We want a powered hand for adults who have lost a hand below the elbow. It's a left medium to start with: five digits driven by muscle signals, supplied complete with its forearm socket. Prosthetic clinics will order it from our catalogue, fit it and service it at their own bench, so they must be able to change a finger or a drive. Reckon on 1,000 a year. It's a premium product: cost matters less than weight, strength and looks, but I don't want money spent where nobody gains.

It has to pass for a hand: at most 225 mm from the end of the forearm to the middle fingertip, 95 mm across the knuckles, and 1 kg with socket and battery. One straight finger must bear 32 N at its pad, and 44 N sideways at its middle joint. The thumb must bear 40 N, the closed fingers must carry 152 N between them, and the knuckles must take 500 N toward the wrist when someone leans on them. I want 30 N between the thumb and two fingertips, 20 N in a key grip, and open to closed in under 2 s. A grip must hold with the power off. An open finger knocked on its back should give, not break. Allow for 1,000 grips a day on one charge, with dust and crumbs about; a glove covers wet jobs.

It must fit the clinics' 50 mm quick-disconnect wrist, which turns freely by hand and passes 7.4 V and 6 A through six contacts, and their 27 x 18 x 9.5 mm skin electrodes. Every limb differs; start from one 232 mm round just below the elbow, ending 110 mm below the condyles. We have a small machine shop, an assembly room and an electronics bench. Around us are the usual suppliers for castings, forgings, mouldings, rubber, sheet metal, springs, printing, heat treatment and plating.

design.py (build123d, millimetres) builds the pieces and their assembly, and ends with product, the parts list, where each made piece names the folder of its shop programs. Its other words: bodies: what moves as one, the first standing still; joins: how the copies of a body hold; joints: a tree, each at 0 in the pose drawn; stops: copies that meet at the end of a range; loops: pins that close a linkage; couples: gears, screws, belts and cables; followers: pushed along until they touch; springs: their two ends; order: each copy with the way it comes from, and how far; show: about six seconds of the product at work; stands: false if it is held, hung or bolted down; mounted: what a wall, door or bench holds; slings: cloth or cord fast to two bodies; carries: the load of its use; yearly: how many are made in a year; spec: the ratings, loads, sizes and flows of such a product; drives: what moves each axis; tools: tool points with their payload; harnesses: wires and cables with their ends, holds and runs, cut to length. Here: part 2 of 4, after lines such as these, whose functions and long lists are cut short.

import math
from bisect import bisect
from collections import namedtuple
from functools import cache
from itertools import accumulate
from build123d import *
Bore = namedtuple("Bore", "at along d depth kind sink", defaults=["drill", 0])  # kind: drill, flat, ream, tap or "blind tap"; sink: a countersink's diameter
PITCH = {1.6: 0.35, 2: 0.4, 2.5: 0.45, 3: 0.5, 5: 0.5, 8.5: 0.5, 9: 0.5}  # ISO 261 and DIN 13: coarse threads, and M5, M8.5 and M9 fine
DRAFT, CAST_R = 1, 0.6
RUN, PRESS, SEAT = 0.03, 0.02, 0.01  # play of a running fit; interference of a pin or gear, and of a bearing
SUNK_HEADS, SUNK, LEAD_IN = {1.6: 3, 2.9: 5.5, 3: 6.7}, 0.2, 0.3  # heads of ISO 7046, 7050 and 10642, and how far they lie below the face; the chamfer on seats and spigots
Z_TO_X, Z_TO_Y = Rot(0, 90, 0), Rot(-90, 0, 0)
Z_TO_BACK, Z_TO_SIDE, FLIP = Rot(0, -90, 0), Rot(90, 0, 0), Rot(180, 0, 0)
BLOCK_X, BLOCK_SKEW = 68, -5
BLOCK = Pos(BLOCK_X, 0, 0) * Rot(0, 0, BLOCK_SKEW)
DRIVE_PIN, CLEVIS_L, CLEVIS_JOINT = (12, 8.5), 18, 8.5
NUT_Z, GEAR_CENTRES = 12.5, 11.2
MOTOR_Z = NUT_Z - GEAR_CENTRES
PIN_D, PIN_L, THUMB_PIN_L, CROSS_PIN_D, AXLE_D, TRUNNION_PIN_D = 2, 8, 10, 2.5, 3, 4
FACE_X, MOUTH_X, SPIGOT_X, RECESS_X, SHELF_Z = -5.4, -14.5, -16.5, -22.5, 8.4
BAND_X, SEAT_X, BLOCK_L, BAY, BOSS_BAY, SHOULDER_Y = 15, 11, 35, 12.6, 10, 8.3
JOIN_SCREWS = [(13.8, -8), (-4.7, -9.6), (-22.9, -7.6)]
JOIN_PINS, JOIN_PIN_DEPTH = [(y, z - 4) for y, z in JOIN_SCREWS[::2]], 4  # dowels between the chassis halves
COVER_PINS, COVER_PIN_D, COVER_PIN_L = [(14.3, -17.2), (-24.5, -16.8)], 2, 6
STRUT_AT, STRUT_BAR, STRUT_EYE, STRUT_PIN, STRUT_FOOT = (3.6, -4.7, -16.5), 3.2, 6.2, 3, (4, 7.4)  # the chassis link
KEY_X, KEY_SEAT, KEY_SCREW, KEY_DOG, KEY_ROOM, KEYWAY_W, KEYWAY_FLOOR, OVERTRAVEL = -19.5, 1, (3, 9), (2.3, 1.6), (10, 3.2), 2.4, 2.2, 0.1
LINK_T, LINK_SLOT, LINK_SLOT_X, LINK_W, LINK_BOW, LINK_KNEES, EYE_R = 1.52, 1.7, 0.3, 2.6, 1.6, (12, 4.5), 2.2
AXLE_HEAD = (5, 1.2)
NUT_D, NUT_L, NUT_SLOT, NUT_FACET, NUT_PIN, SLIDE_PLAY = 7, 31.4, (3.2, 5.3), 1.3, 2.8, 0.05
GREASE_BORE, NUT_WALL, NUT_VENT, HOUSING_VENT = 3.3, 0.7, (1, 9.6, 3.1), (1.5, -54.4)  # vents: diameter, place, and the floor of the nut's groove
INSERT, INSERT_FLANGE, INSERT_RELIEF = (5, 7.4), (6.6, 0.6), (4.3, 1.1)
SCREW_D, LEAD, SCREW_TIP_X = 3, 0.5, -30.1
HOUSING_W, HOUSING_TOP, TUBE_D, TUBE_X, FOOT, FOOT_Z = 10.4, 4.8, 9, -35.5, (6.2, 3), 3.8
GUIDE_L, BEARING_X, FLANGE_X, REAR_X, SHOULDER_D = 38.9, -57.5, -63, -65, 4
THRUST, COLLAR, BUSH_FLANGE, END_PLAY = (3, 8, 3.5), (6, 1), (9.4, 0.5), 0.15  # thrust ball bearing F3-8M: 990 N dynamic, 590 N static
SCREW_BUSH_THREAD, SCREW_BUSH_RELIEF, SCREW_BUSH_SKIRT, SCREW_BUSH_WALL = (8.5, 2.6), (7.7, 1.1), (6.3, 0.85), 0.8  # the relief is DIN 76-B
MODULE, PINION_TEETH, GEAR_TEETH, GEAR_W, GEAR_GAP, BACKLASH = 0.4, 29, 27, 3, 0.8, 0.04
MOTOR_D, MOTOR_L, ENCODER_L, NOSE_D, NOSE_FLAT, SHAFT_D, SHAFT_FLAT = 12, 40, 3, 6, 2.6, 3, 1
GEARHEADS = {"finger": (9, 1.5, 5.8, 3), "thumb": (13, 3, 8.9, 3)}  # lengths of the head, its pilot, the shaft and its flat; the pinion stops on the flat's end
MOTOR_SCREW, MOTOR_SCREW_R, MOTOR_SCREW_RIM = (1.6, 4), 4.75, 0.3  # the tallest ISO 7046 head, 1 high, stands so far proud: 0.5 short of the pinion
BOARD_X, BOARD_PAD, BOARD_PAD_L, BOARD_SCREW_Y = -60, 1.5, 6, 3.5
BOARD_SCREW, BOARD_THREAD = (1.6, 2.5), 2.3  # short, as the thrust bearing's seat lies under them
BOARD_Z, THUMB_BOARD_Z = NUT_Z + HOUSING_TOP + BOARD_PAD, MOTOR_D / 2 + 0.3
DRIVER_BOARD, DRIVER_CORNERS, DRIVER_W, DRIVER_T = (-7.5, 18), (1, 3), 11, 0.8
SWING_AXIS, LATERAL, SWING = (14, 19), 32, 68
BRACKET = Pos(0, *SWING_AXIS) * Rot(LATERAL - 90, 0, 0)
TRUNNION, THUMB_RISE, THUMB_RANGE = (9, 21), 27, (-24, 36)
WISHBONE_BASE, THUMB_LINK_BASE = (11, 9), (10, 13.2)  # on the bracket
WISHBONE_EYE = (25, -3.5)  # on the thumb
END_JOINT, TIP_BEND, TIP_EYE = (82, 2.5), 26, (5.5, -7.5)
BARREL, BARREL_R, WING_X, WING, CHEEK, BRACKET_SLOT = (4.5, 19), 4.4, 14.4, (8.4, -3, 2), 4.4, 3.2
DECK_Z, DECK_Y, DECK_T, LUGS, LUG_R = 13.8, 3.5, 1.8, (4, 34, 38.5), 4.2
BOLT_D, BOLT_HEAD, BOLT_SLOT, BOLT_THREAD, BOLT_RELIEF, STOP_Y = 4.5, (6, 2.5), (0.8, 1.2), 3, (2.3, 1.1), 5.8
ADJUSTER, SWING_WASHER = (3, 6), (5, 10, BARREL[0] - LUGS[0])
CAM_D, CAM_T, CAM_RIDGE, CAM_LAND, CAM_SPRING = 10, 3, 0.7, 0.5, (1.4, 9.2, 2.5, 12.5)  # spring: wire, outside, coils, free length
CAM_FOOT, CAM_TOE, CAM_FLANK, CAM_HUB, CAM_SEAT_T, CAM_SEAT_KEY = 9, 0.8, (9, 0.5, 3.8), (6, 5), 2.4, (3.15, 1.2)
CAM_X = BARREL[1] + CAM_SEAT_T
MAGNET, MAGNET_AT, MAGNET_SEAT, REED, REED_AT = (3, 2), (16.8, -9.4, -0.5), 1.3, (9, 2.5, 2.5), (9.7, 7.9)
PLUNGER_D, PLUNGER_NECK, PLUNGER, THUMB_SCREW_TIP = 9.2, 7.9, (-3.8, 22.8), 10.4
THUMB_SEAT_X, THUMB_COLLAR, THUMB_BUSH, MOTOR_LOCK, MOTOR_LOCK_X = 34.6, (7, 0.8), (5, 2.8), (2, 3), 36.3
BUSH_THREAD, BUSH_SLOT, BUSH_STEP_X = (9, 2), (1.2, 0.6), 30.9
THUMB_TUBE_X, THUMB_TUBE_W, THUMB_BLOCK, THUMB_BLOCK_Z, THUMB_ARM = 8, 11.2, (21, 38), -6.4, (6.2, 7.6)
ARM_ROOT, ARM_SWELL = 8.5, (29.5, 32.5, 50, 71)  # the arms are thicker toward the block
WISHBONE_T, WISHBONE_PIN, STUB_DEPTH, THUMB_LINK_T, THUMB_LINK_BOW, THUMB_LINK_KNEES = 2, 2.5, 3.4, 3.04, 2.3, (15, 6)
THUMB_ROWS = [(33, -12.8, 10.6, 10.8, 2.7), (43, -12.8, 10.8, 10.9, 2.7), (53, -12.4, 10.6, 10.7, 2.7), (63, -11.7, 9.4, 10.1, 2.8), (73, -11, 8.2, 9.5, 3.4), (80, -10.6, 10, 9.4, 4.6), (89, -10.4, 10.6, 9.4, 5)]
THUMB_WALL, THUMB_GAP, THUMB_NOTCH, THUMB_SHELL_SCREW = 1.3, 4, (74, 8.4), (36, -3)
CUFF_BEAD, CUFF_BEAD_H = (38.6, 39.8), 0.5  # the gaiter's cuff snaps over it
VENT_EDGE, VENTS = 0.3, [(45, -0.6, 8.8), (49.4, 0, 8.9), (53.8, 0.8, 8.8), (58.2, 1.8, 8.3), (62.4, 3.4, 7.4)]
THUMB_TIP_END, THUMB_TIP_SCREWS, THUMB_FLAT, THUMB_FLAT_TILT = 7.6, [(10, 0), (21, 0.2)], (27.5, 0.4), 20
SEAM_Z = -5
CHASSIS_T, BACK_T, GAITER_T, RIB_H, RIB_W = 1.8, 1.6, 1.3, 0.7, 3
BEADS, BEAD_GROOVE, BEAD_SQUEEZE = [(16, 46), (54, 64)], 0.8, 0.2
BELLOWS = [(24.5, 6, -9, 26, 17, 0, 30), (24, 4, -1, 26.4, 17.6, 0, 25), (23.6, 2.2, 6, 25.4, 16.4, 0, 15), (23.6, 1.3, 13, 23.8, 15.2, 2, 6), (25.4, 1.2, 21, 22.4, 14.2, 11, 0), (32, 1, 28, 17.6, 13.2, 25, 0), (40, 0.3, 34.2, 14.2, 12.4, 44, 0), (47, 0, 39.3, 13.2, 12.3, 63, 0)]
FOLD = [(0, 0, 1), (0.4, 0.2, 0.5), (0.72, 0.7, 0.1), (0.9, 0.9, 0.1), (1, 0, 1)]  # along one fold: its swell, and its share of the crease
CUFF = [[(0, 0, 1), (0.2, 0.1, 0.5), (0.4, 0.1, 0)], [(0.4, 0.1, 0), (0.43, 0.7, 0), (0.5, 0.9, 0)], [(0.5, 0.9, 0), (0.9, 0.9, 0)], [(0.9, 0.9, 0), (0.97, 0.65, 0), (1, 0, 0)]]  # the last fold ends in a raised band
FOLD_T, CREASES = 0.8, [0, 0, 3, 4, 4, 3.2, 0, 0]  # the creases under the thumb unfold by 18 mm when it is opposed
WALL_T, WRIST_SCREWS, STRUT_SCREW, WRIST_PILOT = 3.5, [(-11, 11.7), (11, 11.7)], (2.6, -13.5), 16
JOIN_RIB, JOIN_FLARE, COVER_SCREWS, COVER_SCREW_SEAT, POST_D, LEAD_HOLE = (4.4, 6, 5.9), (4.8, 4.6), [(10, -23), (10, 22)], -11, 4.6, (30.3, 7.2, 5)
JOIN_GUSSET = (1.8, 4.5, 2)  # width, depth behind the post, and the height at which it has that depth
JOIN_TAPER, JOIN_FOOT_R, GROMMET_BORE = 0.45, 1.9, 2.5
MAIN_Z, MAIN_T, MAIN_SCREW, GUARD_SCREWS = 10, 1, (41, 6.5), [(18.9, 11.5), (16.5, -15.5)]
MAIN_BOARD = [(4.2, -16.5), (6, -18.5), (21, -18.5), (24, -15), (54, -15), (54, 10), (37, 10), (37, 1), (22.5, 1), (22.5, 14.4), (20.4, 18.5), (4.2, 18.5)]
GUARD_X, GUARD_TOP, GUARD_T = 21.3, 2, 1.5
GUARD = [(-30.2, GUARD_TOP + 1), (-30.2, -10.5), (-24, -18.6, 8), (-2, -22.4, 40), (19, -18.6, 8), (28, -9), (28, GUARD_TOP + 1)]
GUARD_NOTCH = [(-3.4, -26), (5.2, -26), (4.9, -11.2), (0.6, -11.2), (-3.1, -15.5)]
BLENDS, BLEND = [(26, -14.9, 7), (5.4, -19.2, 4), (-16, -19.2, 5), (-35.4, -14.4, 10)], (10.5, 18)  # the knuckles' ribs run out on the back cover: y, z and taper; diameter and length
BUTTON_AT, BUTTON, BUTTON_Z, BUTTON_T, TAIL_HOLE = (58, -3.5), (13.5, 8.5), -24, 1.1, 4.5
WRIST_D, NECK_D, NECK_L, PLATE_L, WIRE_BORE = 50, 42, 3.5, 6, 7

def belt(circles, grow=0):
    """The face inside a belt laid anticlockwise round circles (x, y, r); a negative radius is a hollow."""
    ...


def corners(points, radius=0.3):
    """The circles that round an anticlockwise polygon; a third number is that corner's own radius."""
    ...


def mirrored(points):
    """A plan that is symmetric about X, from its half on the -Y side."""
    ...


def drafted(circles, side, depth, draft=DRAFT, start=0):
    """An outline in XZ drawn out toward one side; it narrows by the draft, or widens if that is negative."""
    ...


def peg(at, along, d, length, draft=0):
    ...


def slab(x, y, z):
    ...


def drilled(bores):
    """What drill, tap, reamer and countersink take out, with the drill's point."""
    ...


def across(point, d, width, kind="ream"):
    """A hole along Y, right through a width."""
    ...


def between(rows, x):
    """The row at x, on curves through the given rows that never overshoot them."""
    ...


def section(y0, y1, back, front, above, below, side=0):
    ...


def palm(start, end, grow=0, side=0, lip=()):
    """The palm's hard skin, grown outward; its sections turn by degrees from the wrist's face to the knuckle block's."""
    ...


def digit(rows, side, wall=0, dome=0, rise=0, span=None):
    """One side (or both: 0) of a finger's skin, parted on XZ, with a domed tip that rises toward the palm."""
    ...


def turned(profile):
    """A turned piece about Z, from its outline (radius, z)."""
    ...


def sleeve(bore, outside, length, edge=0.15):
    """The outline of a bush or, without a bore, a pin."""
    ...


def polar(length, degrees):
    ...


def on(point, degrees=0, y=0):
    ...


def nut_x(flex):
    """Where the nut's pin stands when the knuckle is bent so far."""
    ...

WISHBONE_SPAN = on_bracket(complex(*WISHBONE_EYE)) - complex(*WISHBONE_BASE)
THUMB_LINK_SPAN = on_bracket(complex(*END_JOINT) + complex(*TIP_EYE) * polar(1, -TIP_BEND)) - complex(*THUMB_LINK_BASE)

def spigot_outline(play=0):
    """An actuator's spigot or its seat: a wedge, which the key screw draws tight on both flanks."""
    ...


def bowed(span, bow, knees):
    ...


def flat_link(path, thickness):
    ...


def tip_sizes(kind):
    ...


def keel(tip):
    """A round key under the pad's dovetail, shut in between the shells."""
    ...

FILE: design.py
def make_pad(kind):
    tip = tip_sizes(kind)
    with BuildPart() as pad:
        with BuildSketch(Plane.XZ):
            add(belt(corners(tip.seat)))
        extrude(amount=12, both=True)
        add(digit(tip.rows, 0, dome=tip.dome, rise=tip.rise), mode=Mode.INTERSECT)
        add(keel(tip))
        if kind == "thumb":  # it wraps round the nose, where a flat faces the finger pads in the tripod grip
            add(on(THUMB_FLAT, THUMB_FLAT_TILT) * slab((0, 5), (-10, 10), (-10, 10)), mode=Mode.SUBTRACT)
    return pad.part


# Clevis: two brass links, made one by a pin; it is the finger's fuse, and bends before anything else gives

CLEVIS_H, CLEVIS_ROUND = 4.4, 5.4
CLEVIS_PLANS = {
    "link": mirrored([(-3, -1.5), (4.7, -1.5, 0.6), (5.4, -2.2, 0.6), (6.1, -2.2), (6.1, -0.95), (12, -0.95)]),  # its shoulder clears the nut's end up to 30 degrees
    "fork": [(11, -1.05), (6, -1.05), *mirrored([(6, -2.2), (12.6, -2.2, 2), (14.4, -1.5, 2), (21, -1.5)]), (6, 1.05), (11, 1.05)],
}
CLEVIS_ENDS = {"link": (0, CLEVIS_JOINT), "fork": (CLEVIS_JOINT, CLEVIS_L)}


def clevis_bores(kind):
    sizes = {0: PIN_D + RUN, CLEVIS_JOINT: PIN_D - PRESS, CLEVIS_L: CROSS_PIN_D - PRESS}
    return [across((x, 0), sizes[x], CLEVIS_H) for x in CLEVIS_ENDS[kind]]


def clevis_form(kind):
    start, end = CLEVIS_ENDS[kind]
    with BuildPart() as link:
        with BuildSketch(Plane.XZ):
            SlotCenterPoint(((start + end) / 2, 0), (end, 0), CLEVIS_H)
        extrude(amount=3, both=True)
        with BuildSketch():
            add(belt(corners(CLEVIS_PLANS[kind])))
        extrude(amount=3, both=True, mode=Mode.INTERSECT)
        add(peg((-3, 0, 0), (1, 0, 0), CLEVIS_ROUND, 25), mode=Mode.INTERSECT)
    return link.part


def make_clevis(kind):
    with BuildPart() as link:
        add(clevis_form(kind))
        add(drilled(clevis_bores(kind)), mode=Mode.SUBTRACT)
    return link.part


PIN_R = (PIN_D + PRESS) / 2
TAPERED_PIN = [(0, -3.2), (0.9, -3.2), (PIN_R, -3.1), (PIN_R, -1.8), (PIN_R - RUN, -1.6), (PIN_R - RUN, 2.4), (0.85, 3.2), (0, 3.2)]


def make_tapered_pin():
    return turned(TAPERED_PIN)


# Finger actuators

def insert_bores(z, along, depth, kind="drill"):
    """The thread for a bronze insert, and the blind bore beyond it that the screw runs into."""
    return [Bore((0, 0, z), (0, 0, along), *sizes) for sizes in ((INSERT[0], INSERT[1] + 0.8, "blind tap"), (GREASE_BORE, depth, kind))]


NUT_PROFILE = sleeve(0, NUT_D - SLIDE_PLAY, NUT_L, 0.3)
NUT_BORES = insert_bores(0, 1, NUT_L - NUT_SLOT[1] - NUT_WALL, "flat")
NUT_CROSS_BORES = [across((0, NUT_L - NUT_PIN), PIN_D, NUT_D), Bore((NUT_VENT[2], 0, NUT_VENT[1]), (-1, 0, 0), NUT_VENT[0], 2)]
KEYWAY_END = KEY_X - KEY_DOG[0] / 2 - (nut_x(0) + OVERTRAVEL + NUT_PIN - NUT_L)


def make_nut():
    """The keyway's end meets the key screw's dog when the finger is open: the stop from which the motor's turns are counted.
    Further in, the clevis in its slot keeps it from turning. A wall shuts the bore off from the slot; the bore is a third full of grease,
    and breathes through a cross hole and a groove that leads back into the housing."""
    with BuildPart() as nut:
        add(turned(NUT_PROFILE))
        with Locations((0, 0, NUT_L)):
            Box(NUT_D + 1, NUT_SLOT[0], 2 * NUT_SLOT[1], mode=Mode.SUBTRACT)
            with PolarLocations(NUT_D / 2 - NUT_FACET, 2), Locations(Rot(0, 45, 0)):
                Box(NUT_D, NUT_D + 1, NUT_FACET, align=(Align.CENTER, Align.CENTER, Align.MIN), mode=Mode.SUBTRACT)
        with BuildSketch(Plane.YZ.offset(KEYWAY_FLOOR)):
            SlotCenterPoint((0, NUT_L), (0, KEYWAY_END + KEYWAY_W / 2), KEYWAY_W)
        extrude(amount=2, mode=Mode.SUBTRACT)
        with BuildSketch(Plane.YZ.offset(NUT_VENT[2])):
            SlotCenterPoint((0, 0), (0, NUT_VENT[1]), KEYWAY_W)
        extrude(amount=1, mode=Mode.SUBTRACT)
        for cut in drilled(NUT_BORES + NUT_CROSS_BORES):
            add(cut, mode=Mode.SUBTRACT)
    return nut.part


NUT_INSERT = [(SCREW_D / 2, -INSERT_FLANGE[1]), (INSERT_FLANGE[0] / 2, -INSERT_FLANGE[1]), (INSERT_FLANGE[0] / 2, 0), (INSERT[0] / 2, 0),
              (INSERT[0] / 2, INSERT[1] - LEAD_IN), (INSERT[0] / 2 - LEAD_IN, INSERT[1]), (SCREW_D / 2, INSERT[1])]


def make_nut_insert():
    """The bronze thread that the lead screw runs in, screwed into a nut on a mandrel; the blind bore beyond it holds the grease."""
    with BuildPart() as insert:
        add(turned(NUT_INSERT))
        with BuildSketch():
            Circle(INSERT_FLANGE[0])
            Circle(INSERT_RELIEF[0] / 2, mode=Mode.SUBTRACT)
        extrude(amount=INSERT_RELIEF[1], mode=Mode.SUBTRACT)
    return insert.part


def make_key_screw():
    """A cap screw with a plain dog: its thread clamps the actuator, and its dog stands in the nut's keyway."""
    with BuildPart() as screw:
        add(make_screw("cap", KEY_SCREW[0], KEY_SCREW[1] - KEY_DOG[1]))
        add(peg((0, 0, -KEY_SCREW[1]), (0, 0, 1), KEY_DOG[0], KEY_DOG[1] + 1))
    return screw.part


COLLAR_X, GEAR_X = BEARING_X - THRUST[2], REAR_X - GEAR_GAP - GEAR_W
SCREW_BUSH_FLOOR = COLLAR_X - COLLAR[1] - END_PLAY - REAR_X
SCREW_BUSH_L, SCREW_BUSH_BORE = SCREW_BUSH_FLOOR + SCREW_BUSH_SKIRT[1], SCREW_D + RUN
SCREW_BUSH = [(SCREW_BUSH_BORE / 2, -BUSH_FLANGE[1]), (BUSH_FLANGE[0] / 2, -BUSH_FLANGE[1]), (BUSH_FLANGE[0] / 2, 0),
              (SCREW_BUSH_THREAD[0] / 2, 0), (SCREW_BUSH_THREAD[0] / 2, SCREW_BUSH_THREAD[1]), ((THRUST[1] - RUN) / 2, SCREW_BUSH_THREAD[1] + LEAD_IN),
              *sleeve(SCREW_BUSH_SKIRT[0], THRUST[1] - RUN, SCREW_BUSH_L, 0.1)[3:], (SCREW_BUSH_SKIRT[0] / 2, SCREW_BUSH_FLOOR), (SCREW_BUSH_BORE / 2, SCREW_BUSH_FLOOR)]


def make_screw_bush():
    """A slotted bush, screwed home until its flange stops on the housing, which leaves the screw its end play. Its skirt centres it in the bearing's seat
    for the gear's side load, and its thread takes the collar's thrust when the finger is pushed on its back or driven open."""
    with BuildPart() as bush:
        add(turned(SCREW_BUSH))
        with BuildSketch():
            Circle(BUSH_FLANGE[0])
            Circle(SCREW_BUSH_RELIEF[0] / 2, mode=Mode.SUBTRACT)
        extrude(amount=SCREW_BUSH_RELIEF[1], mode=Mode.SUBTRACT)
        with Locations((0, 0, -BUSH_FLANGE[1])):
            Box(2 * BUSH_FLANGE[0], BUSH_SLOT[0], 2 * BUSH_SLOT[1], mode=Mode.SUBTRACT)
    return bush.part


# The lead screw from its collar's face forward: journal, M3 thread
SCREW_L, JOURNAL_L, STUB_L = SCREW_TIP_X - COLLAR_X, THRUST[2] + 0.3, COLLAR_X - GEAR_X
THREAD_START = JOURNAL_L + 1.2
LEAD_SCREW = [(0, -STUB_L), (1.3, -STUB_L), (1.5, 0.2 - STUB_L), (1.5, -COLLAR[1]), (COLLAR[0] / 2, -COLLAR[1]), (COLLAR[0] / 2, 0), (1.5, 0), (1.5, SCREW_L - 0.4), (1.1, SCREW_L), (0, SCREW_L)]


def make_lead_screw():
    return turned(LEAD_SCREW)


def shaft_section(play=0):
    """The gear motor's D shaft, or a hole for it."""
    r, flat = (SHAFT_D + play) / 2, SHAFT_FLAT + play / 2
    ends = [(side * math.sqrt(r ** 2 - flat ** 2), flat) for side in (-1, 1)]
    return Face(Wire([Edge.make_three_point_arc(ends[0], (0, -r), ends[1]), Edge.make_line(ends[1], ends[0])]))


def make_gear(teeth, bore=None):
    """An involute spur gear, 20 degrees, with a round bore or one for the motor's shaft."""
    pitch, involute = MODULE * teeth / 2, lambda a: math.tan(a) - a
    base, root, top = pitch * math.cos(math.radians(20)), pitch - 1.25 * MODULE, pitch + MODULE
    half = lambda r: math.degrees((math.pi * MODULE / 2 - BACKLASH) / (2 * pitch) + involute(math.radians(20)) - involute(math.acos(min(base / r, 1))))
    at = lambda r, k, side: (lambda p: (p.real, p.imag))(polar(r, 360 * k / teeth + side * half(r)))
    with BuildPart() as gear:
        with BuildSketch():
            edges = []
            for k in range(teeth):
                for side in (-1, 1):
                    edges += [Edge.make_line(at(root, k, side), at(base, k, side)), Edge.make_three_point_arc(*(at(r, k, side) for r in (base, pitch, top)))]
                edges += [Edge.make_three_point_arc(*(at(top, k, side) for side in (-1, 0, 1))), Edge.make_line(at(root, k, 1), at(root, k + 1, -1))]
            add(Face(Wire.combine(edges)[0]))
            add(Face(Wire.make_circle(bore / 2)) if bore else shaft_section(RUN), mode=Mode.SUBTRACT)
        extrude(amount=GEAR_W)
    return gear.part


def board_bores(x, z):
    return [Bore((x, side * BOARD_SCREW_Y, z), (0, 0, -1), BOARD_SCREW[0], BOARD_THREAD, "blind tap") for side in (1, -1)]


def motor_screws():
    """Y and Z, from its axis, of the two holes in the gearhead's face that are used."""
    return [(p.real, p.imag) for p in (polar(MOTOR_SCREW_R, angle) for angle in (45, 135))]


GUIDE_BORE = Bore((SPIGOT_X, 0, NUT_Z), (-1, 0, 0), NUT_D, GUIDE_L, "ream", NUT_D + 2 * LEAD_IN)
THRUST_SEAT = Bore((REAR_X, 0, NUT_Z), (1, 0, 0), THRUST[1], BEARING_X - REAR_X, "flat", THRUST[1] + 2 * LEAD_IN)
SCREW_BUSH_SEAT = Bore(THRUST_SEAT.at, THRUST_SEAT.along, SCREW_BUSH_THREAD[0], SCREW_BUSH_THREAD[1] + 1.5 * PITCH[SCREW_BUSH_THREAD[0]], "blind tap")
KEY_HOLE = Bore((KEY_X, 0, FOOT_Z), (0, 0, 1), KEY_SCREW[0], NUT_Z - FOOT_Z - 2, "tap")
MOTOR_BORES = [Bore((REAR_X, y, MOTOR_Z + z), (1, 0, 0), MOTOR_SCREW[0] + 0.1, FLANGE_X - REAR_X + 0.3, sink=SUNK_HEADS[MOTOR_SCREW[0]]) for y, z in motor_screws()]
UNDERSIDE = NUT_Z - HOUSING_TOP
THREAD_PAD_Z = NUT_Z - SCREW_BUSH_THREAD[0] / 2 - SCREW_BUSH_WALL  # a pad keeps the wall under the bush's thread
VENT_HOLE = Bore((HOUSING_VENT[1], 0, UNDERSIDE), (0, 0, 1), HOUSING_VENT[0], 2)  # the room behind the nut breathes into the palm
HOUSING_SIDE = [(REAR_X, MOTOR_Z), (FLANGE_X, MOTOR_Z), (FLANGE_X, THREAD_PAD_Z), (COLLAR_X, THREAD_PAD_Z), (COLLAR_X, UNDERSIDE), (TUBE_X, UNDERSIDE),
                (TUBE_X, NUT_Z + HOUSING_TOP), (BOARD_X + BOARD_PAD_L / 2, NUT_Z + HOUSING_TOP), (BOARD_X + BOARD_PAD_L / 2, BOARD_Z), (REAR_X, BOARD_Z)]


def make_actuator_housing():
    """Guides the nut, and carries the screw's bearings, the motor and its board."""
    with BuildPart() as housing:
        with BuildSketch(Plane.YZ.offset(TUBE_X)):
            add(spigot_outline(SEAT))
        extrude(amount=SPIGOT_X - TUBE_X)
        chamfer(housing.faces().sort_by(Axis.X)[-1].edges(), LEAD_IN)
        add([slab((TUBE_X, end), (-5, 5), (0, top)) for end, top in ((RECESS_X, UNDERSIDE), (SPIGOT_X, FOOT_Z))], mode=Mode.SUBTRACT)
        with BuildSketch(Plane.XZ):
            Polygon(*HOUSING_SIDE, align=None)
        extrude(amount=HOUSING_W / 2, both=True)
        add([peg((REAR_X, 0, z), (1, 0, 0), d, depth) for z, d, depth in ((NUT_Z, SHOULDER_D, 11), (MOTOR_Z, NOSE_D, 4))], mode=Mode.SUBTRACT)
        for cut in drilled([THRUST_SEAT, SCREW_BUSH_SEAT, GUIDE_BORE, KEY_HOLE, VENT_HOLE, *MOTOR_BORES, *board_bores(BOARD_X, BOARD_Z)]):
            add(cut, mode=Mode.SUBTRACT)
    return housing.part


def face_bores():
    return [Bore((z, y, 0), (0, 0, -1), MOTOR_SCREW[0], 3, "blind tap") for y, z in motor_screws()]


def make_gear_motor(kind):
    """Planetary head, coreless motor and encoder, with the shaft along +Z. A finger's is held by its face, the thumb's by a flat on its pilot."""
    (head, nose, *_), r, bore = GEARHEADS[kind], MOTOR_D / 2, SHAFT_D / 2 + 0.02
    seams = [p for z in (ENCODER_L - MOTOR_L, -head) for p in ((r, z - 0.2), (r - 0.2, z), (r, z + 0.2))]
    with BuildPart() as motor:
        add(turned([(0, -MOTOR_L), (r - 0.4, -MOTOR_L), (r, 0.4 - MOTOR_L), *seams, (r, 0), (NOSE_D / 2, 0), (NOSE_D / 2, nose - LEAD_IN), (NOSE_D / 2 - LEAD_IN, nose), (bore, nose), (bore, -2), (3.1, -2), (3.1, -4.1), (0, -4.1)]))
        add(drilled(face_bores()) if kind == "finger" else slab((NOSE_FLAT, r), (-r, r), (0, nose)), mode=Mode.SUBTRACT)
    return motor.part


def make_motor_shaft(kind):
    *_, length, flat = GEARHEADS[kind]
    with BuildPart() as shaft:
        add(turned([(0, -4.05), (3, -4.05), (3, -2.05), (SHAFT_D / 2, -2.05), (SHAFT_D / 2, length - flat), (0, length - flat)]))
        extrude(shaft_section(), length, dir=(0, 0, 1))
        chamfer(shaft.faces().sort_by(Axis.Z)[-1].edges(), 0.2)
    return shaft.part


DRIVER_OUTLINE = corners(mirrored([(x, -DRIVER_W / 2, r) for x, r in zip(DRIVER_BOARD, DRIVER_CORNERS)]))
DRIVER_HOLES = [(0, side * BOARD_SCREW_Y, 1.8) for side in (1, -1)]
MAIN_OUTLINE = corners([(x, -y) for x, y in reversed(MAIN_BOARD)], 1)  # its parts face the back of the hand
BUS, MOTOR_LEADS, WRIST_LEADS = ("VBAT", "GND", "BUS"), ("M1", "+3V3", "TACHO", "GND", "M2"), ("VIN", "GND", "VEL", "EMG_A", "EMG_B")
MAIN_HOLES = [(x, -y, 2.2) for x, y in (MAIN_SCREW, *GUARD_SCREWS)]


def bare_board(outline, holes, thickness):
    with BuildPart() as board:
        with BuildSketch():
            add(belt(outline))
            for x, y, d in holes:
                with Locations((x, y)):
                    Circle(d / 2, mode=Mode.SUBTRACT)
        extrude(amount=thickness)
    return board.part


def make_driver_board():
    return bare_board(DRIVER_OUTLINE, DRIVER_HOLES, DRIVER_T)


def make_main_board():
    return bare_board(MAIN_OUTLINE, MAIN_HOLES, MAIN_T)


# Thumb

def swung(y, z, swing=0):
    """A point beside the swing axis, given along the hand's Y and Z with the thumb swung so far, in the bracket's Y and Z."""
    p = complex(y, z) * polar(1, 90 - LATERAL - swing)
    return p.real, p.imag


STOP_X, DECK_DROP = (WING_X + BARREL[1]) / 2, SWING_AXIS[1] - DECK_Z
STOPS = [(1, 0), (-1, SWING)]
BRACKET_BORES = [
    *(across(point, d - PRESS, 2 * CHEEK) for point, d in ((TRUNNION, TRUNNION_PIN_D), (THUMB_LINK_BASE, PIN_D), (WISHBONE_BASE, WISHBONE_PIN))),
    *(Bore((STOP_X, *swung(side * STOP_Y, 6, swing)), (0, *swung(0, -1, swing)), ADJUSTER[0], 10, "tap") for side, swing in STOPS),
    Bore((MAGNET_AT[0], *swung(*MAGNET_AT[1:], SWING)), (0, *swung(1, 0, SWING)), MAGNET[0] + 0.1, MAGNET_SEAT, "flat"),
]


def cam_ridge(angle, grow=0):
    """The cam's ridge, or its notch in the cam seat: a blunt vee across X that points toward the wrist."""
    foot = CAM_LAND / 2 + CAM_RIDGE + grow
    outline = Face(Wire.make_polygon([(0, -foot, -10), (0, foot, -10), (-foot if grow else -CAM_RIDGE, 0 if grow else CAM_LAND / 2, -10), *([] if grow else [(-CAM_RIDGE, -CAM_LAND / 2, -10)])]))
    return Rot(angle, 0, 0) * Solid.extrude(outline, (0, 0, 20))


CAM_KEY_TURN = 90 - LATERAL - SWING / 2  # the seat's key lies midway between its two notches
CAM_SEATS = [side * SWING / 2 for side in (1, -1)]


@cache
def bracket_form(stock=0):
    """The bracket as cast, with stock on both ends of its barrel."""
    with BuildPart() as bracket:
        add(peg((BARREL[0] - stock, 0, 0), (1, 0, 0), 2 * BARREL_R, BARREL[1] - BARREL[0] + 2 * stock))
        with BuildSketch(Plane.XZ):
            add(belt([(6.2, 1.5, 1), (12.8, 1.5, 1), (*WISHBONE_BASE, 3.1), (*TRUNNION, 3.6)]))
        extrude(amount=CHEEK - 0.4, both=True)
        with BuildSketch(Plane.YZ.offset(WING_X)):
            reach, low, high = WING
            add(belt(corners([swung(0, -2.6), swung(reach, low), swung(reach, high), (0, reach + 0.3), swung(MAGNET_AT[1], high, SWING), swung(MAGNET_AT[1], low, SWING), swung(0, -2.6, SWING)], 0.8)))
        extrude(amount=BARREL[1] + stock - WING_X)
    return bracket.part

BRACKET_SLOT_Z = THUMB_LINK_BASE[1] - EYE_R - 1.2


def make_thumb_bracket():
    with BuildPart() as bracket:
        add(bracket_form())
        add(slab((0, 20), (-BRACKET_SLOT / 2, BRACKET_SLOT / 2), (BRACKET_SLOT_Z, 30)), mode=Mode.SUBTRACT)
        wide, deep = CAM_SEAT_KEY[0] + RUN, CAM_SEAT_KEY[1] + 0.1
        for cut in [peg((0, 0, 0), (1, 0, 0), BOLT_D, 25), *drilled(BRACKET_BORES), Rot(CAM_KEY_TURN, 0, 0) * slab((BARREL[1] - deep, 25), (-wide / 2, wide / 2), (-12, 12))]:
            add(cut, mode=Mode.SUBTRACT)
    return bracket.part


CAM_SEAT = [(r, z - CAM_SEAT_KEY[1]) for r, z in sleeve(BOLT_D + 0.1, CAM_D, CAM_SEAT_T + CAM_SEAT_KEY[1], 0.1)]


def make_cam_seat():
    """A hard disc, keyed into the bracket's end, with a notch for each of the thumb's positions."""
    with BuildPart() as seat:
        add(Z_TO_X * turned(CAM_SEAT))
        add([slab((-5, 0), (side * CAM_SEAT_KEY[0] / 2, side * CAM_D), (-CAM_D, CAM_D)) for side in (1, -1)], mode=Mode.SUBTRACT)
        for angle in CAM_SEATS:
            add(Pos(CAM_SEAT_T, 0, 0) * cam_ridge(angle, 0.01), mode=Mode.SUBTRACT)
    return seat.part


def cam_outline():
    half = [(*CAM_FLANK[:2], -CAM_FLANK[2]), (CAM_FOOT, CAM_TOE + SLIDE_PLAY - DECK_DROP, CAM_TOE)]
    return belt([(0, 0, CAM_D / 2), *((-y, z, r) for y, z, r in half), *half[::-1]])


def make_cam():
    """Its hub slides on the pivot bolt, its wide foot rides on the deck, and its ridge drops into the seat's notches."""
    with BuildPart() as cam:
        add(peg((0, 0, 0), (1, 0, 0), 3 * CAM_FOOT, CAM_T))
        add(cam_ridge(0))
        extrude(Plane.YZ * cam_outline(), CAM_T, both=True, mode=Mode.INTERSECT)
        add(peg((CAM_T, 0, 0), (1, 0, 0), *CAM_HUB))
        add(peg((-1, 0, 0), (1, 0, 0), BOLT_D, 12), mode=Mode.SUBTRACT)
    return cam.part


def make_cam_spring():
    wire, outside = CAM_SPRING[:2]
    with BuildPart() as spring:
        with BuildSketch():
            Circle(outside / 2)
            Circle(outside / 2 - wire, mode=Mode.SUBTRACT)
        extrude(amount=LUGS[1] - CAM_X - CAM_T)
    return spring.part


BOLT_R, BOLT_TIP, BOLT_NECK = (BOLT_D - 0.04) / 2, 0.1, LUGS[2] + 0.1
BOLT_END = BOLT_NECK + BOLT_HEAD[1]
PIVOT_BOLT = [(0, BOLT_TIP), (1.1, BOLT_TIP), (BOLT_THREAD / 2, BOLT_TIP + 0.4), (BOLT_THREAD / 2, LUGS[0]), (BOLT_R, LUGS[0]), (BOLT_R, BOLT_NECK),
              (BOLT_HEAD[0] / 2, BOLT_NECK), (BOLT_HEAD[0] / 2, BOLT_END - 0.3), (BOLT_HEAD[0] / 2 - 0.3, BOLT_END), (0, BOLT_END)]


def make_pivot_bolt():
    """A shoulder bolt: it seats on the rear lug and only lies in the front one, so it can't draw them together."""
    (neck, width), (slot, deep) = BOLT_RELIEF, BOLT_SLOT
    with BuildPart() as bolt:
        add(turned(PIVOT_BOLT))
        with BuildSketch(Plane.XY.offset(LUGS[0])):
            Circle(BOLT_R)
            Circle(neck / 2, mode=Mode.SUBTRACT)
        extrude(amount=-width, mode=Mode.SUBTRACT)
        with Locations((0, 0, BOLT_END)):
            Box(10, slot, 2 * deep, mode=Mode.SUBTRACT)
    return bolt.part


PLUNGER_EYE, PLUNGER_SHOULDER, PLUNGER_TONGUE = across((0, 0), TRUNNION_PIN_D + RUN, PLUNGER_NECK), 5.3, BRACKET_SLOT - 0.1
PLUNGER_R = PLUNGER_D / 2 - SLIDE_PLAY
PLUNGER_PROFILE = [(0, PLUNGER[0]), (PLUNGER_NECK / 2 - 0.5, PLUNGER[0]), (PLUNGER_NECK / 2, PLUNGER[0] + 0.5), (PLUNGER_NECK / 2, PLUNGER_SHOULDER), (PLUNGER_R, PLUNGER_SHOULDER + 0.6),
                   (PLUNGER_R, PLUNGER[1] - LEAD_IN), (PLUNGER_R - LEAD_IN, PLUNGER[1]), (0, PLUNGER[1])]
PLUNGER_BORES = insert_bores(PLUNGER[1], -1, 16.7)


def make_trunnion_nut():
    """It carries the same bronze insert as a finger's nut: 9 MPa on the flanks in the key grip, and 15 with the thumb closed."""
    with BuildPart() as nut:
        add(turned(PLUNGER_PROFILE))
        add([slab((-5, 5), (side * PLUNGER_TONGUE / 2, side * 5), (-5, PLUNGER_SHOULDER)) for side in (1, -1)], mode=Mode.SUBTRACT)
        for cut in drilled([*PLUNGER_BORES, PLUNGER_EYE]):
            add(cut, mode=Mode.SUBTRACT)
    return nut.part


THUMB_COLLAR_X = THUMB_SEAT_X - THRUST[2]
THUMB_STOP_X = THUMB_COLLAR_X - THUMB_COLLAR[1] - END_PLAY - THUMB_BUSH[1]
THUMB_STROKE = [round(PLUNGER[1] + INSERT_FLANGE[1] - THUMB_STOP_X, 2), 7.6]
BUSH_L, BUSH_CORE, BUSH_BORE, BUSH_RECESS = BUSH_STEP_X - THUMB_STOP_X, BUSH_THREAD[0] - PITCH[BUSH_THREAD[0]], THUMB_BUSH[0] + RUN, THUMB_COLLAR[0] + 0.2
STOP_BUSH = [(BUSH_BORE / 2, 0), (BUSH_THREAD[0] / 2, 0), (BUSH_THREAD[0] / 2, BUSH_THREAD[1]), ((BUSH_CORE - RUN) / 2, BUSH_THREAD[1] + LEAD_IN), ((BUSH_CORE - RUN) / 2, BUSH_L),
             (BUSH_RECESS / 2, BUSH_L), (BUSH_RECESS / 2, THUMB_BUSH[1]), (BUSH_BORE / 2, THUMB_BUSH[1])]


def make_thumb_bush():
    """A slotted ring, screwed home until its skirt meets the frame's step, which leaves the collar its end play. It guides the screw's hub, and its thread takes
    a push on the back of the thumb: 790 N from 65 N, or 21 MPa in shear. The nut's insert meets it when the thumb is open: the stop from which turns are counted."""
    with BuildPart() as bush:
        add(turned(STOP_BUSH))
        Box(2 * BUSH_THREAD[0], BUSH_SLOT[0], 2 * BUSH_SLOT[1], mode=Mode.SUBTRACT)
    return bush.part


# The thumb's screw from its collar's face toward the nut. The motor's D shaft slides in its hub and ends short of the floor, so no thrust reaches the gearhead
HUB_L, THUMB_SCREW_L, HUB_DEPTH = THUMB_COLLAR_X - THUMB_STOP_X - 0.15, THUMB_COLLAR_X - THUMB_SCREW_TIP, 2.5
THUMB_SCREW = [(0, 0), (THUMB_COLLAR[0] / 2, 0), (THUMB_COLLAR[0] / 2, THUMB_COLLAR[1]), (THUMB_BUSH[0] / 2 - SEAT, THUMB_COLLAR[1]), (THUMB_BUSH[0] / 2 - SEAT, HUB_L - LEAD_IN), (THUMB_BUSH[0] / 2 - LEAD_IN, HUB_L),
               (SCREW_D / 2, HUB_L), (SCREW_D / 2, THUMB_SCREW_L - 0.4), (1.1, THUMB_SCREW_L), (0, THUMB_SCREW_L)]


def make_thumb_screw():
    with BuildPart() as screw:
        add(turned(THUMB_SCREW))
        extrude(shaft_section(RUN), HUB_DEPTH, dir=(0, 0, 1), mode=Mode.SUBTRACT)
    return screw.part


THUMB_BOARD_X = THUMB_BLOCK[1] - BOARD_PAD_L / 2 + 0.2
THUMB_FRAME_BORES = [
    across(END_JOINT, AXLE_D + RUN, 2 * THUMB_ARM[1]), *board_bores(THUMB_BOARD_X, THUMB_BOARD_Z),
    across(WISHBONE_EYE, WISHBONE_PIN - PRESS, 2 * THUMB_ARM[1]),
    *(Bore((THUMB_SHELL_SCREW[0], side * ARM_ROOT, THUMB_SHELL_SCREW[1]), (0, -side, 0), 2, 3.6, "blind tap") for side in (1, -1)),
    Bore((MOTOR_LOCK_X, 0, THUMB_BOARD_Z), (0, 0, -1), MOTOR_LOCK[0], 4.4, "tap"),
]
BUSH_SEAT = Bore((THUMB_STOP_X, 0, 0), (1, 0, 0), BUSH_THREAD[0], BUSH_THREAD[1] + 1.5 * PITCH[BUSH_THREAD[0]], "blind tap")
THUMB_STEPS = [(PLUNGER_D, THUMB_STOP_X), (BUSH_CORE, BUSH_STEP_X), (THRUST[1] + RUN, THUMB_SEAT_X)]  # diameter and end of the nut's guide, and of the seats of bush and bearing
ARM_TOP, PAD_X = 3.6, THUMB_BLOCK[1] - BOARD_PAD_L
THUMB_FRAME_SIDE = [
    *corners([(THUMB_BLOCK[1] + 6, ARM_TOP, 3), (THUMB_BLOCK[1], THUMB_BOARD_Z), (PAD_X, THUMB_BOARD_Z), (PAD_X - 2, THUMB_TUBE_W / 2, 3), (THUMB_TUBE_X, THUMB_TUBE_W / 2), (THUMB_TUBE_X, -THUMB_TUBE_W / 2),
              (THUMB_BLOCK[0] - 2, -THUMB_TUBE_W / 2, 3), (THUMB_BLOCK[0] + 1, THUMB_BLOCK_Z), (THUMB_BLOCK[1] + 2, THUMB_BLOCK_Z), (END_JOINT[0], -1.2), (END_JOINT[0] - 11, ARM_TOP)])[:-2],
    (*END_JOINT, 3.5), (END_JOINT[0] - 11, ARM_TOP + 10, -10),
]
THUMB_FRAME_WAIST = corners([(0, -10), (THUMB_BLOCK[0], -10), (THUMB_BLOCK[0], ARM_TOP), (THUMB_BLOCK[1] + 10, ARM_TOP), (THUMB_BLOCK[1] + 10, 10), (0, 10)], 1)


def thumb_frame_form():
    """Guide tube, bearing block and two arms that run past the motor to the end joint."""
    with BuildPart() as frame:
        with BuildSketch(Plane.XZ):
            add(belt(THUMB_FRAME_SIDE))
        extrude(amount=ARM_ROOT + 1, both=True)
        with BuildSketch():
            Polygon(*mirrored([(0, -THUMB_ARM[1]), *zip(ARM_SWELL, (-THUMB_ARM[1], -ARM_ROOT, -ARM_ROOT, -THUMB_ARM[1])), (95, -THUMB_ARM[1])]), align=None)
        extrude(amount=10, both=True, mode=Mode.INTERSECT)
        add(slab((THUMB_BLOCK[1], 95), (-THUMB_ARM[0], THUMB_ARM[0]), (-10, 10)), mode=Mode.SUBTRACT)
        for side in (1, -1):
            with BuildPart(mode=Mode.SUBTRACT) as waist:
                extrude(Plane.XZ.offset(side * THUMB_TUBE_W / 2) * belt(THUMB_FRAME_WAIST), 5, dir=(0, -side, 0))
                fillet(waist.edges().group_by(lambda edge: abs(edge.center().Y))[0], CAST_R)
    return frame.part


def make_thumb_frame():
    with BuildPart() as frame:
        add(thumb_frame_form())
        for d, end in (*THUMB_STEPS, (BUSH_SEAT.d, THUMB_STOP_X + BUSH_SEAT.depth), (NOSE_D + PRESS, THUMB_BLOCK[1] + 1)):
            add(peg((0, 0, 0), (1, 0, 0), d, end), mode=Mode.SUBTRACT)
        add(drilled(THUMB_FRAME_BORES), mode=Mode.SUBTRACT)
    return frame.part


WISHBONE_L, WISHBONE_IN = abs(WISHBONE_SPAN), (CHEEK - 0.2, THUMB_ARM[1] + 0.2)
WISHBONE_BORES = [across((x, 0), WISHBONE_PIN + RUN, 2 * (inside + WISHBONE_T)) for x, inside in zip((0, WISHBONE_L), WISHBONE_IN)]
WISHBONE_BRIDGE, WISHBONE_ROOT_R = [(8.9, -4.7), (16.5, -5.7), (16.5, -4.5), (8.9, -2.2)], 3  # its section lies between the detent and the link when the thumb is closed
WISHBONE_BEVEL = [(4.6, -6), (10, -2.4)]  # clears the cam's foot
WISHBONE_RELIEF_AT, WISHBONE_RELIEF_R = (4.4, -7.3), 5.5  # clears the bracket's wing when the thumb is closed


def wishbone_form():
    """Two splayed legs, and a bridge that passes under the thumb's link and holds their splay against the pull."""
    (near, far), (start, end) = WISHBONE_IN, WISHBONE_BRIDGE[:2]
    plan = lambda wall: belt(corners(mirrored([(-4, -near - wall), (3, -near - wall, 8), (WISHBONE_L - 6.3, -far - wall, 8), (WISHBONE_L + 4, -far - wall)])))
    with BuildPart() as channel:
        with BuildSketch(Plane.XZ):
            Polygon((end[0], 7), (start[0], 7), *WISHBONE_BRIDGE[:1:-1], align=None)
        extrude(amount=12, both=True)
        extrude(plan(0), 7, both=True, mode=Mode.INTERSECT)
        fillet(channel.faces().sort_by(Axis.Z)[0].edges().filter_by(Axis.Y, reverse=True), WISHBONE_ROOT_R)
    bridge = slab((start[0], end[0]), (-12, 12), (-7, 7)) - channel.part
    with BuildPart() as wishbone:
        with BuildSketch(Plane.XZ):
            SlotCenterPoint((WISHBONE_L / 2, 0), (0, 0), 5)
            add(belt(corners([(start[0] - 3, -2), start, end, (end[0] + 6, -2)], 0.1)))
            with Locations(WISHBONE_RELIEF_AT):
                Circle(WISHBONE_RELIEF_R, mode=Mode.SUBTRACT)
        extrude(amount=12, both=True)
        extrude(plan(WISHBONE_T), 6, both=True, mode=Mode.INTERSECT)
        with BuildSketch(Plane.YZ):
            Polygon(*WISHBONE_BEVEL[::-1], (12, -8), align=None)
            mirror(about=Plane.YZ)
        extrude(amount=WISHBONE_L - 8, mode=Mode.SUBTRACT)
        add(Solid.extrude(Pos(0, 0, -6) * plan(0), (0, 0, 12)) - bridge, mode=Mode.SUBTRACT)
    return wishbone.part


def make_wishbone():
    with BuildPart() as wishbone:
        add(wishbone_form())
        add(drilled(WISHBONE_BORES), mode=Mode.SUBTRACT)
    return wishbone.part


THUMB_LINK_PATH = bowed(abs(THUMB_LINK_SPAN), -THUMB_LINK_BOW, THUMB_LINK_KNEES)


def make_thumb_link():
    return flat_link(THUMB_LINK_PATH, THUMB_LINK_T)


THUMB_SHELL_SEAT = ARM_ROOT + 1


@cache
def thumb_shell_form(side):
    (x, z), way = END_JOINT, (0, side, 0)
    screw = lambda y: (THUMB_SHELL_SCREW[0], side * y, THUMB_SHELL_SCREW[1])
    with BuildPart() as outside:
        add([digit(THUMB_ROWS, side), digit(THUMB_ROWS, side, -CUFF_BEAD_H, span=CUFF_BEAD)])
        add(drafted([(THUMB_ROWS[0][0] + 1.2, -15, 1), (x - 9, -15, 1), (x - 2, z - 8.6, -4), (x, z, 4.5), (x - 7, z + 6.2, -2), (x - 10.4, 15, 1), (THUMB_ROWS[0][0] + 1.2, 15, 1)], side, 15, start=-1), mode=Mode.INTERSECT)
        add([drafted([(s, low + 1.4, 1.4), (s + 0.6, high - 1.4, 1.4)], side, 15, -DRAFT, 2) for s, low, high in VENTS], mode=Mode.SUBTRACT)
        chamfer([edge for rim in outside.faces().sort_by(lambda face: len(face.inner_wires()))[-1].inner_wires() for edge in rim.edges()], VENT_EDGE)
        add([peg((x, side, z), way, AXLE_HEAD[0] + 0.2, 12), peg(screw(THUMB_SHELL_SEAT), way, 4.2, 5, -DRAFT)], mode=Mode.SUBTRACT)
    with BuildPart() as room:
        add(digit(THUMB_ROWS, 0, THUMB_WALL, span=(THUMB_ROWS[0][0] - 1, THUMB_ROWS[-1][0])))
        add([slab((20, 95), (-THUMB_GAP, THUMB_GAP), (-20, -5)), peg((THUMB_NOTCH[0], 0, 0), (0, 0, 1), THUMB_NOTCH[1], 15)])
        add(peg(screw(ARM_ROOT), way, 6.4, 6, -DRAFT), mode=Mode.SUBTRACT)
        add(peg(screw(5), way, 2.2, 6))
    return outside.part, room.part


def make_thumb_shell(side):
    outside, room = thumb_shell_form(side)
    with BuildPart() as shell:
        add(outside)
        add(room, mode=Mode.SUBTRACT)
    return shell.part


# Palm

def in_block(x, y, z):
    return tuple((BLOCK * Pos(x, y, z)).position)


BLOCK_BACK = tuple(-BLOCK.x_axis.direction)
CHASSIS_WRIST_BORES = [Bore((0, *STRUT_SCREW), (1, 0, 0), 3.4, WALL_T + 0.5), *(Bore((0, y, z), (1, 0, 0), 3, LUGS[0] + 1.7, "tap") for y, z in (*WRIST_SCREWS, SWING_AXIS))]
CHASSIS_FRONT_BORES = [*(Bore(in_block(0, y, z), BLOCK_BACK, 2.5, JOIN_RIB[1] + 1, "tap") for y, z in JOIN_SCREWS), *(Bore(in_block(0, y, z), BLOCK_BACK, COVER_PIN_D + RUN, 3, "ream") for y, z in JOIN_PINS)]
CHASSIS_JIG_BORES = [
    Bore((LUGS[2], *SWING_AXIS), (-1, 0, 0), BOLT_D, 5, "ream"), Bore((*LEAD_HOLE[:2], DECK_Z), (0, 0, -1), LEAD_HOLE[2], DECK_T + 0.5),
    *(Bore((x, y, SEAM_Z), (0, 0, 1), 2, 5, "blind tap") for x, y in COVER_SCREWS),
    *(Bore((x, y, MAIN_Z), (0, 0, 1), 2, 9.5, "tap") for x, y in (MAIN_SCREW, *GUARD_SCREWS)),
]


def deck_pocket(stock=0):
    return Solid.extrude(Pos(0, 0, DECK_Z + stock) * belt(corners([(LUGS[0], DECK_Y), (LUGS[1], DECK_Y), (LUGS[1], 50), (LUGS[0], 50)], 3), -stock), (0, 0, 20))


def join_rib(y, z, stock):
    """A post for a chassis screw; it flares into the palm's shell, its outer flank follows the fan of the actuators, and a gusset backs it between them."""
    (wide, deep, tail), (start, spread), inward = JOIN_RIB, JOIN_FLARE, -math.copysign(1, y)
    half = [(wide / 2, z - tail, JOIN_FOOT_R), (wide / 2, start, 5), (wide / 2 + spread, start + spread), (wide / 2 + spread, 20)]
    outline = lambda taper: belt(corners([(y + side * (dy - taper * (side != inward)), *rest) for side in (1, -1) for dy, *rest in half[::side]], 0.5)).outer_wire()
    post = Solid.make_loft([Plane.YZ.offset(x) * outline(taper) for x, taper in ((stock, 0), (-deep, JOIN_TAPER))], True)
    thick, reach, knee = JOIN_GUSSET
    gusset = Face(Wire.make_polygon([(x, y + inward * wide / 2, up) for x, up in ((1 - deep, z + 1.6), (-deep, z + 1.6), (-deep - reach, knee), (-deep - reach, 20), (1 - deep, 20))]))
    return BLOCK * (post + Solid.extrude(gusset, (0, -inward * thick, 0)))


@cache
def rear_chassis_form(stock=0):
    """The cast palm: its outside with the thumb's deck and lugs, the room inside, and what hangs below the seam."""
    with BuildPart() as outside:
        add(palm(-stock, BLOCK_X + stock, side=1))
        with BuildSketch(Plane.YZ.offset(-stock)):
            SlotCenterPoint((SWING_AXIS[0], SWING_AXIS[1] - 5), SWING_AXIS, 2 * LUG_R)
        extrude(amount=LUGS[2] + stock)
        add(deck_pocket(stock), mode=Mode.SUBTRACT)
        add(peg((LUGS[2], *SWING_AXIS), (1, 0, 0), BOLT_HEAD[0] + 0.6, 15), mode=Mode.SUBTRACT)
    ribs = [join_rib(y, z, stock) for y, z in JOIN_SCREWS]
    with BuildPart() as room:
        add(palm(1, BLOCK_X + 2, -CHASSIS_T))
        add(slab((WALL_T, 90), (-60, 60), (SEAM_Z - 1, 40)), mode=Mode.INTERSECT)
        add(slab((0, LUGS[2] + 3), (DECK_Y - CHASSIS_T, 50), (DECK_Z - DECK_T, 40)), mode=Mode.SUBTRACT)
        add(ribs + [peg((x, y, MAIN_Z), (0, 0, 1), POST_D, 20) for x, y in (MAIN_SCREW, *GUARD_SCREWS)], mode=Mode.SUBTRACT)
        with BuildSketch(Plane.XY.offset(SEAM_Z - 2)):
            for x, y in COVER_SCREWS:
                SlotCenterPoint((x, y + math.copysign(5, y)), (x, y), POST_D)
        extrude(amount=40, mode=Mode.SUBTRACT)
    with BuildPart() as below:
        with BuildSketch(Plane.YZ.offset(-stock)):
            Circle(NECK_D / 2 - 1.2)
        extrude(amount=WALL_T + stock)
        add(ribs)
        split(bisect_by=Plane.XY.offset(SEAM_Z), keep=Keep.BOTTOM)
    return outside.part, room.part, below.part


def make_rear_chassis():
    outside, room, below = rear_chassis_form()
    with BuildPart() as chassis:
        add(outside)
        add(room, mode=Mode.SUBTRACT)
        add(below)
        add(peg((0, 0, 0), (1, 0, 0), WRIST_PILOT, WALL_T + 1), mode=Mode.SUBTRACT)
        for cut in drilled(CHASSIS_WRIST_BORES + CHASSIS_FRONT_BORES + CHASSIS_JIG_BORES):
            add(cut, mode=Mode.SUBTRACT)
    return chassis.part


STRUT_BORES = [Bore((WALL_T, *STRUT_SCREW), (1, 0, 0), 3, STRUT_FOOT[0] + 1, "tap"), Bore(in_block(*STRUT_AT), (0, 0, -1), STRUT_PIN + RUN, STRUT_BAR + 0.5, "ream")]


def chassis_link_form():
    """The strut along the back of the hand, from the wrist to the knuckle block: with the palm's shell it makes a truss."""
    (thick, wide), low = STRUT_FOOT, STRUT_AT[2] - STRUT_BAR
    with BuildPart() as link:
        with BuildSketch(BLOCK * Pos(STRUT_AT)) as plan:
            Circle(STRUT_EYE / 2)
            Rectangle(BLOCK_X - 2, STRUT_BAR, align=(Align.MAX, Align.CENTER))
            fillet(plan.vertices().filter_by_position(Axis.X, -5, -1), 4)
        extrude(amount=-STRUT_BAR)
        with BuildSketch(Plane.YZ.offset(WALL_T)):
            add(belt([(*STRUT_SCREW, wide / 2), *((STRUT_SCREW[0] + side * (wide / 2 - 1), low + 1, 1) for side in (-1, 1))]))
        extrude(amount=thick)
    return link.part


def make_chassis_link():
    with BuildPart() as link:
        add(chassis_link_form())
        add(drilled(STRUT_BORES), mode=Mode.SUBTRACT)
    return link.part


def beads(squeeze=0):
    """The grooves in the seam between back cover and chassis, or the gaiter's beads that are pinched in them."""
    with BuildPart() as strips:
        add([slab(x, (-60, 60), (SEAM_Z - BEAD_GROOVE - squeeze, SEAM_Z + 0.05)) for x in BEADS])
        add(palm(BEADS[0][0] - 6, BLOCK_X + 2, -BEAD_GROOVE + squeeze / 2), mode=Mode.SUBTRACT)
    return strips.part


BACK_COVER_BORES = [Bore(in_block(-0.1, y, z), BLOCK_BACK, COVER_PIN_D + 0.1, 3) for y, z in COVER_PINS]


def oval(half_x, half_y, z, height):
    return Solid.extrude(Pos(*BUTTON_AT, z) * Face(Wire([Edge.make_ellipse(half_x, half_y)])), (0, 0, height))


@cache
def back_cover_form():
    down = (0, 0, -1)
    with BuildPart() as outside:
        add(palm(0, BLOCK_X + BAND_X - 0.1, side=-1))
        add([BLOCK * peg((BAND_X - 0.2, y, z), (-1, 0, 0), *BLEND, taper) for y, z, taper in BLENDS])
        add(oval(BUTTON[0] + 0.2, BUTTON[1] + 0.2, BUTTON_Z, -5), mode=Mode.SUBTRACT)
        add([peg((x, y, COVER_SCREW_SEAT), down, 4.3, 15, -DRAFT) for x, y in COVER_SCREWS], mode=Mode.SUBTRACT)  # under the gaiter's strap
    with BuildPart() as room:
        add(palm(-1, BLOCK_X + BAND_X + 1, -BACK_T))
        add(slab((-5, 95), (-60, 60), (-40, SEAM_Z + 1)), mode=Mode.INTERSECT)
        add(oval(BUTTON[0] + 1.5, BUTTON[1] + 1.5, BUTTON_Z + 1.3, -5), mode=Mode.SUBTRACT)
        for x, y in COVER_SCREWS:
            boss = [(x, y, 3.2), (x, y + math.copysign(9, y), 2)]
            add(Solid.make_loft([Pos(0, 0, z) * belt(boss, grow).outer_wire() for z, grow in ((SEAM_Z + 2, 0), (-26, 0.4))], True), mode=Mode.SUBTRACT)
            add(peg((x, y, SEAM_Z + 1), down, 2.4, 9, DRAFT / 2))
        for y, z in COVER_PINS:
            lug = corners([(-2.2, y - 2.3), (-0.3, y - 2.3), (-0.3, y + 2.3), (-2.2, y + 2.3)], 0.5)
            add(BLOCK * Solid.make_loft([Pos(0, 0, z + rise) * belt(lug, grow).outer_wire() for rise, grow in ((2.4, 0), (-9, 0.15))], True), mode=Mode.SUBTRACT)
        add([peg((*BUTTON_AT, BUTTON_Z + 3), down, TAIL_HOLE, 5), beads()])
    return outside.part, room.part


def make_back_cover():
    outside, room = back_cover_form()
    with BuildPart() as cover:
        add(outside)
        add(room, mode=Mode.SUBTRACT)
        add(drilled(BACK_COVER_BORES), mode=Mode.SUBTRACT)
    return cover.part


def make_button():
    """Membrane switch: an oval with a round key and eight rays; +Z is out of the hand."""
    with BuildPart() as button:
        with BuildSketch():
            Ellipse(*BUTTON)
        extrude(amount=BUTTON_T)
        with BuildSketch(Plane.XY.offset(BUTTON_T)):
            with PolarLocations(9, 8):
                Rectangle(8, 0.5)
            Ellipse(BUTTON[0] - 1.2, BUTTON[1] - 1.2, mode=Mode.INTERSECT)
            Circle(5.6)
            Circle(5, mode=Mode.SUBTRACT)
        extrude(amount=-0.3, mode=Mode.SUBTRACT)
    return button.part


GUARD_SEAT = MAIN_Z - MAIN_T - 8


def make_gear_cover():
    """The bulkhead between the gears and the wiring, on two legs, with a notch for the chassis link, its key and the button's lead."""
    skew = Pos(GUARD_X, 0, 0) * Rot(0, 0, BLOCK_SKEW)
    with BuildPart() as wall:
        with BuildSketch(Plane.XZ):
            Polygon((-GUARD_T / 2, GUARD_TOP), (-0.5, -23), (0.5, -23), (GUARD_T / 2, GUARD_TOP), align=None)
        extrude(amount=40, both=True)
        with BuildSketch(Plane.YZ):
            add(belt(corners([(y + (0.3 * math.copysign(1, y) if z > 0 else 0), z, *r) for y, z, *r in GUARD], 0.5)))
            add(belt(corners(GUARD_NOTCH, 1.5)), mode=Mode.SUBTRACT)
        extrude(amount=2, both=True, mode=Mode.INTERSECT)
    with BuildPart() as cover:
        add(skew * wall.part)
        with Locations(*GUARD_SCREWS):
            add(turned([(0, MAIN_Z - MAIN_T), (2.2, MAIN_Z - MAIN_T), (2.4, GUARD_TOP + 1.5), (3.4, GUARD_TOP + 0.6), (3.42, GUARD_TOP), (3.3, -3), (0, -3)]))
            add(turned([(0, MAIN_Z), (1.2, MAIN_Z), (1.1, GUARD_TOP), (1.15, GUARD_SEAT), (2.1, GUARD_SEAT), (2.2, -4), (0, -4)]), mode=Mode.SUBTRACT)
    return cover.part


def bellows_ring(fold, along, grow=0, share=0):
    _, x, y, z, long, wide, tilt, lean = between([(k, *row) for k, row in enumerate(BELLOWS)], fold + along)
    crease = share * CREASES[fold + (along > 0.8)]
    return BRACKET * Pos(x, y, z) * Rot(lean, 0, 0) * Rot(0, tilt - 90, 0) * Z_TO_SIDE * section(-long - grow, long + grow, crease - wide - grow, wide + grow - crease / 5, 2.5, 2.5)


def bellows():
    """The gaiter's sleeve round the thumb's root: each fold swells slowly to a rounded crest, and drops into a crease."""
    folds = []
    for k in range(len(BELLOWS) - 1):
        for shape in {0: [[(0, 0), (0.5, 0), (1, 0)]], len(BELLOWS) - 2: CUFF}.get(k, (FOLD[:3], FOLD[2:])):
            folds.append(Solid.make_loft([bellows_ring(k, *row) for row in shape]))
    ends = [Face(bellows_ring(station, 0)) for station in (0, len(BELLOWS) - 1)]
    return Solid(Shell([face for fold in folds for face in fold.faces().filter_by(GeomType.BSPLINE)] + ends)).fix()
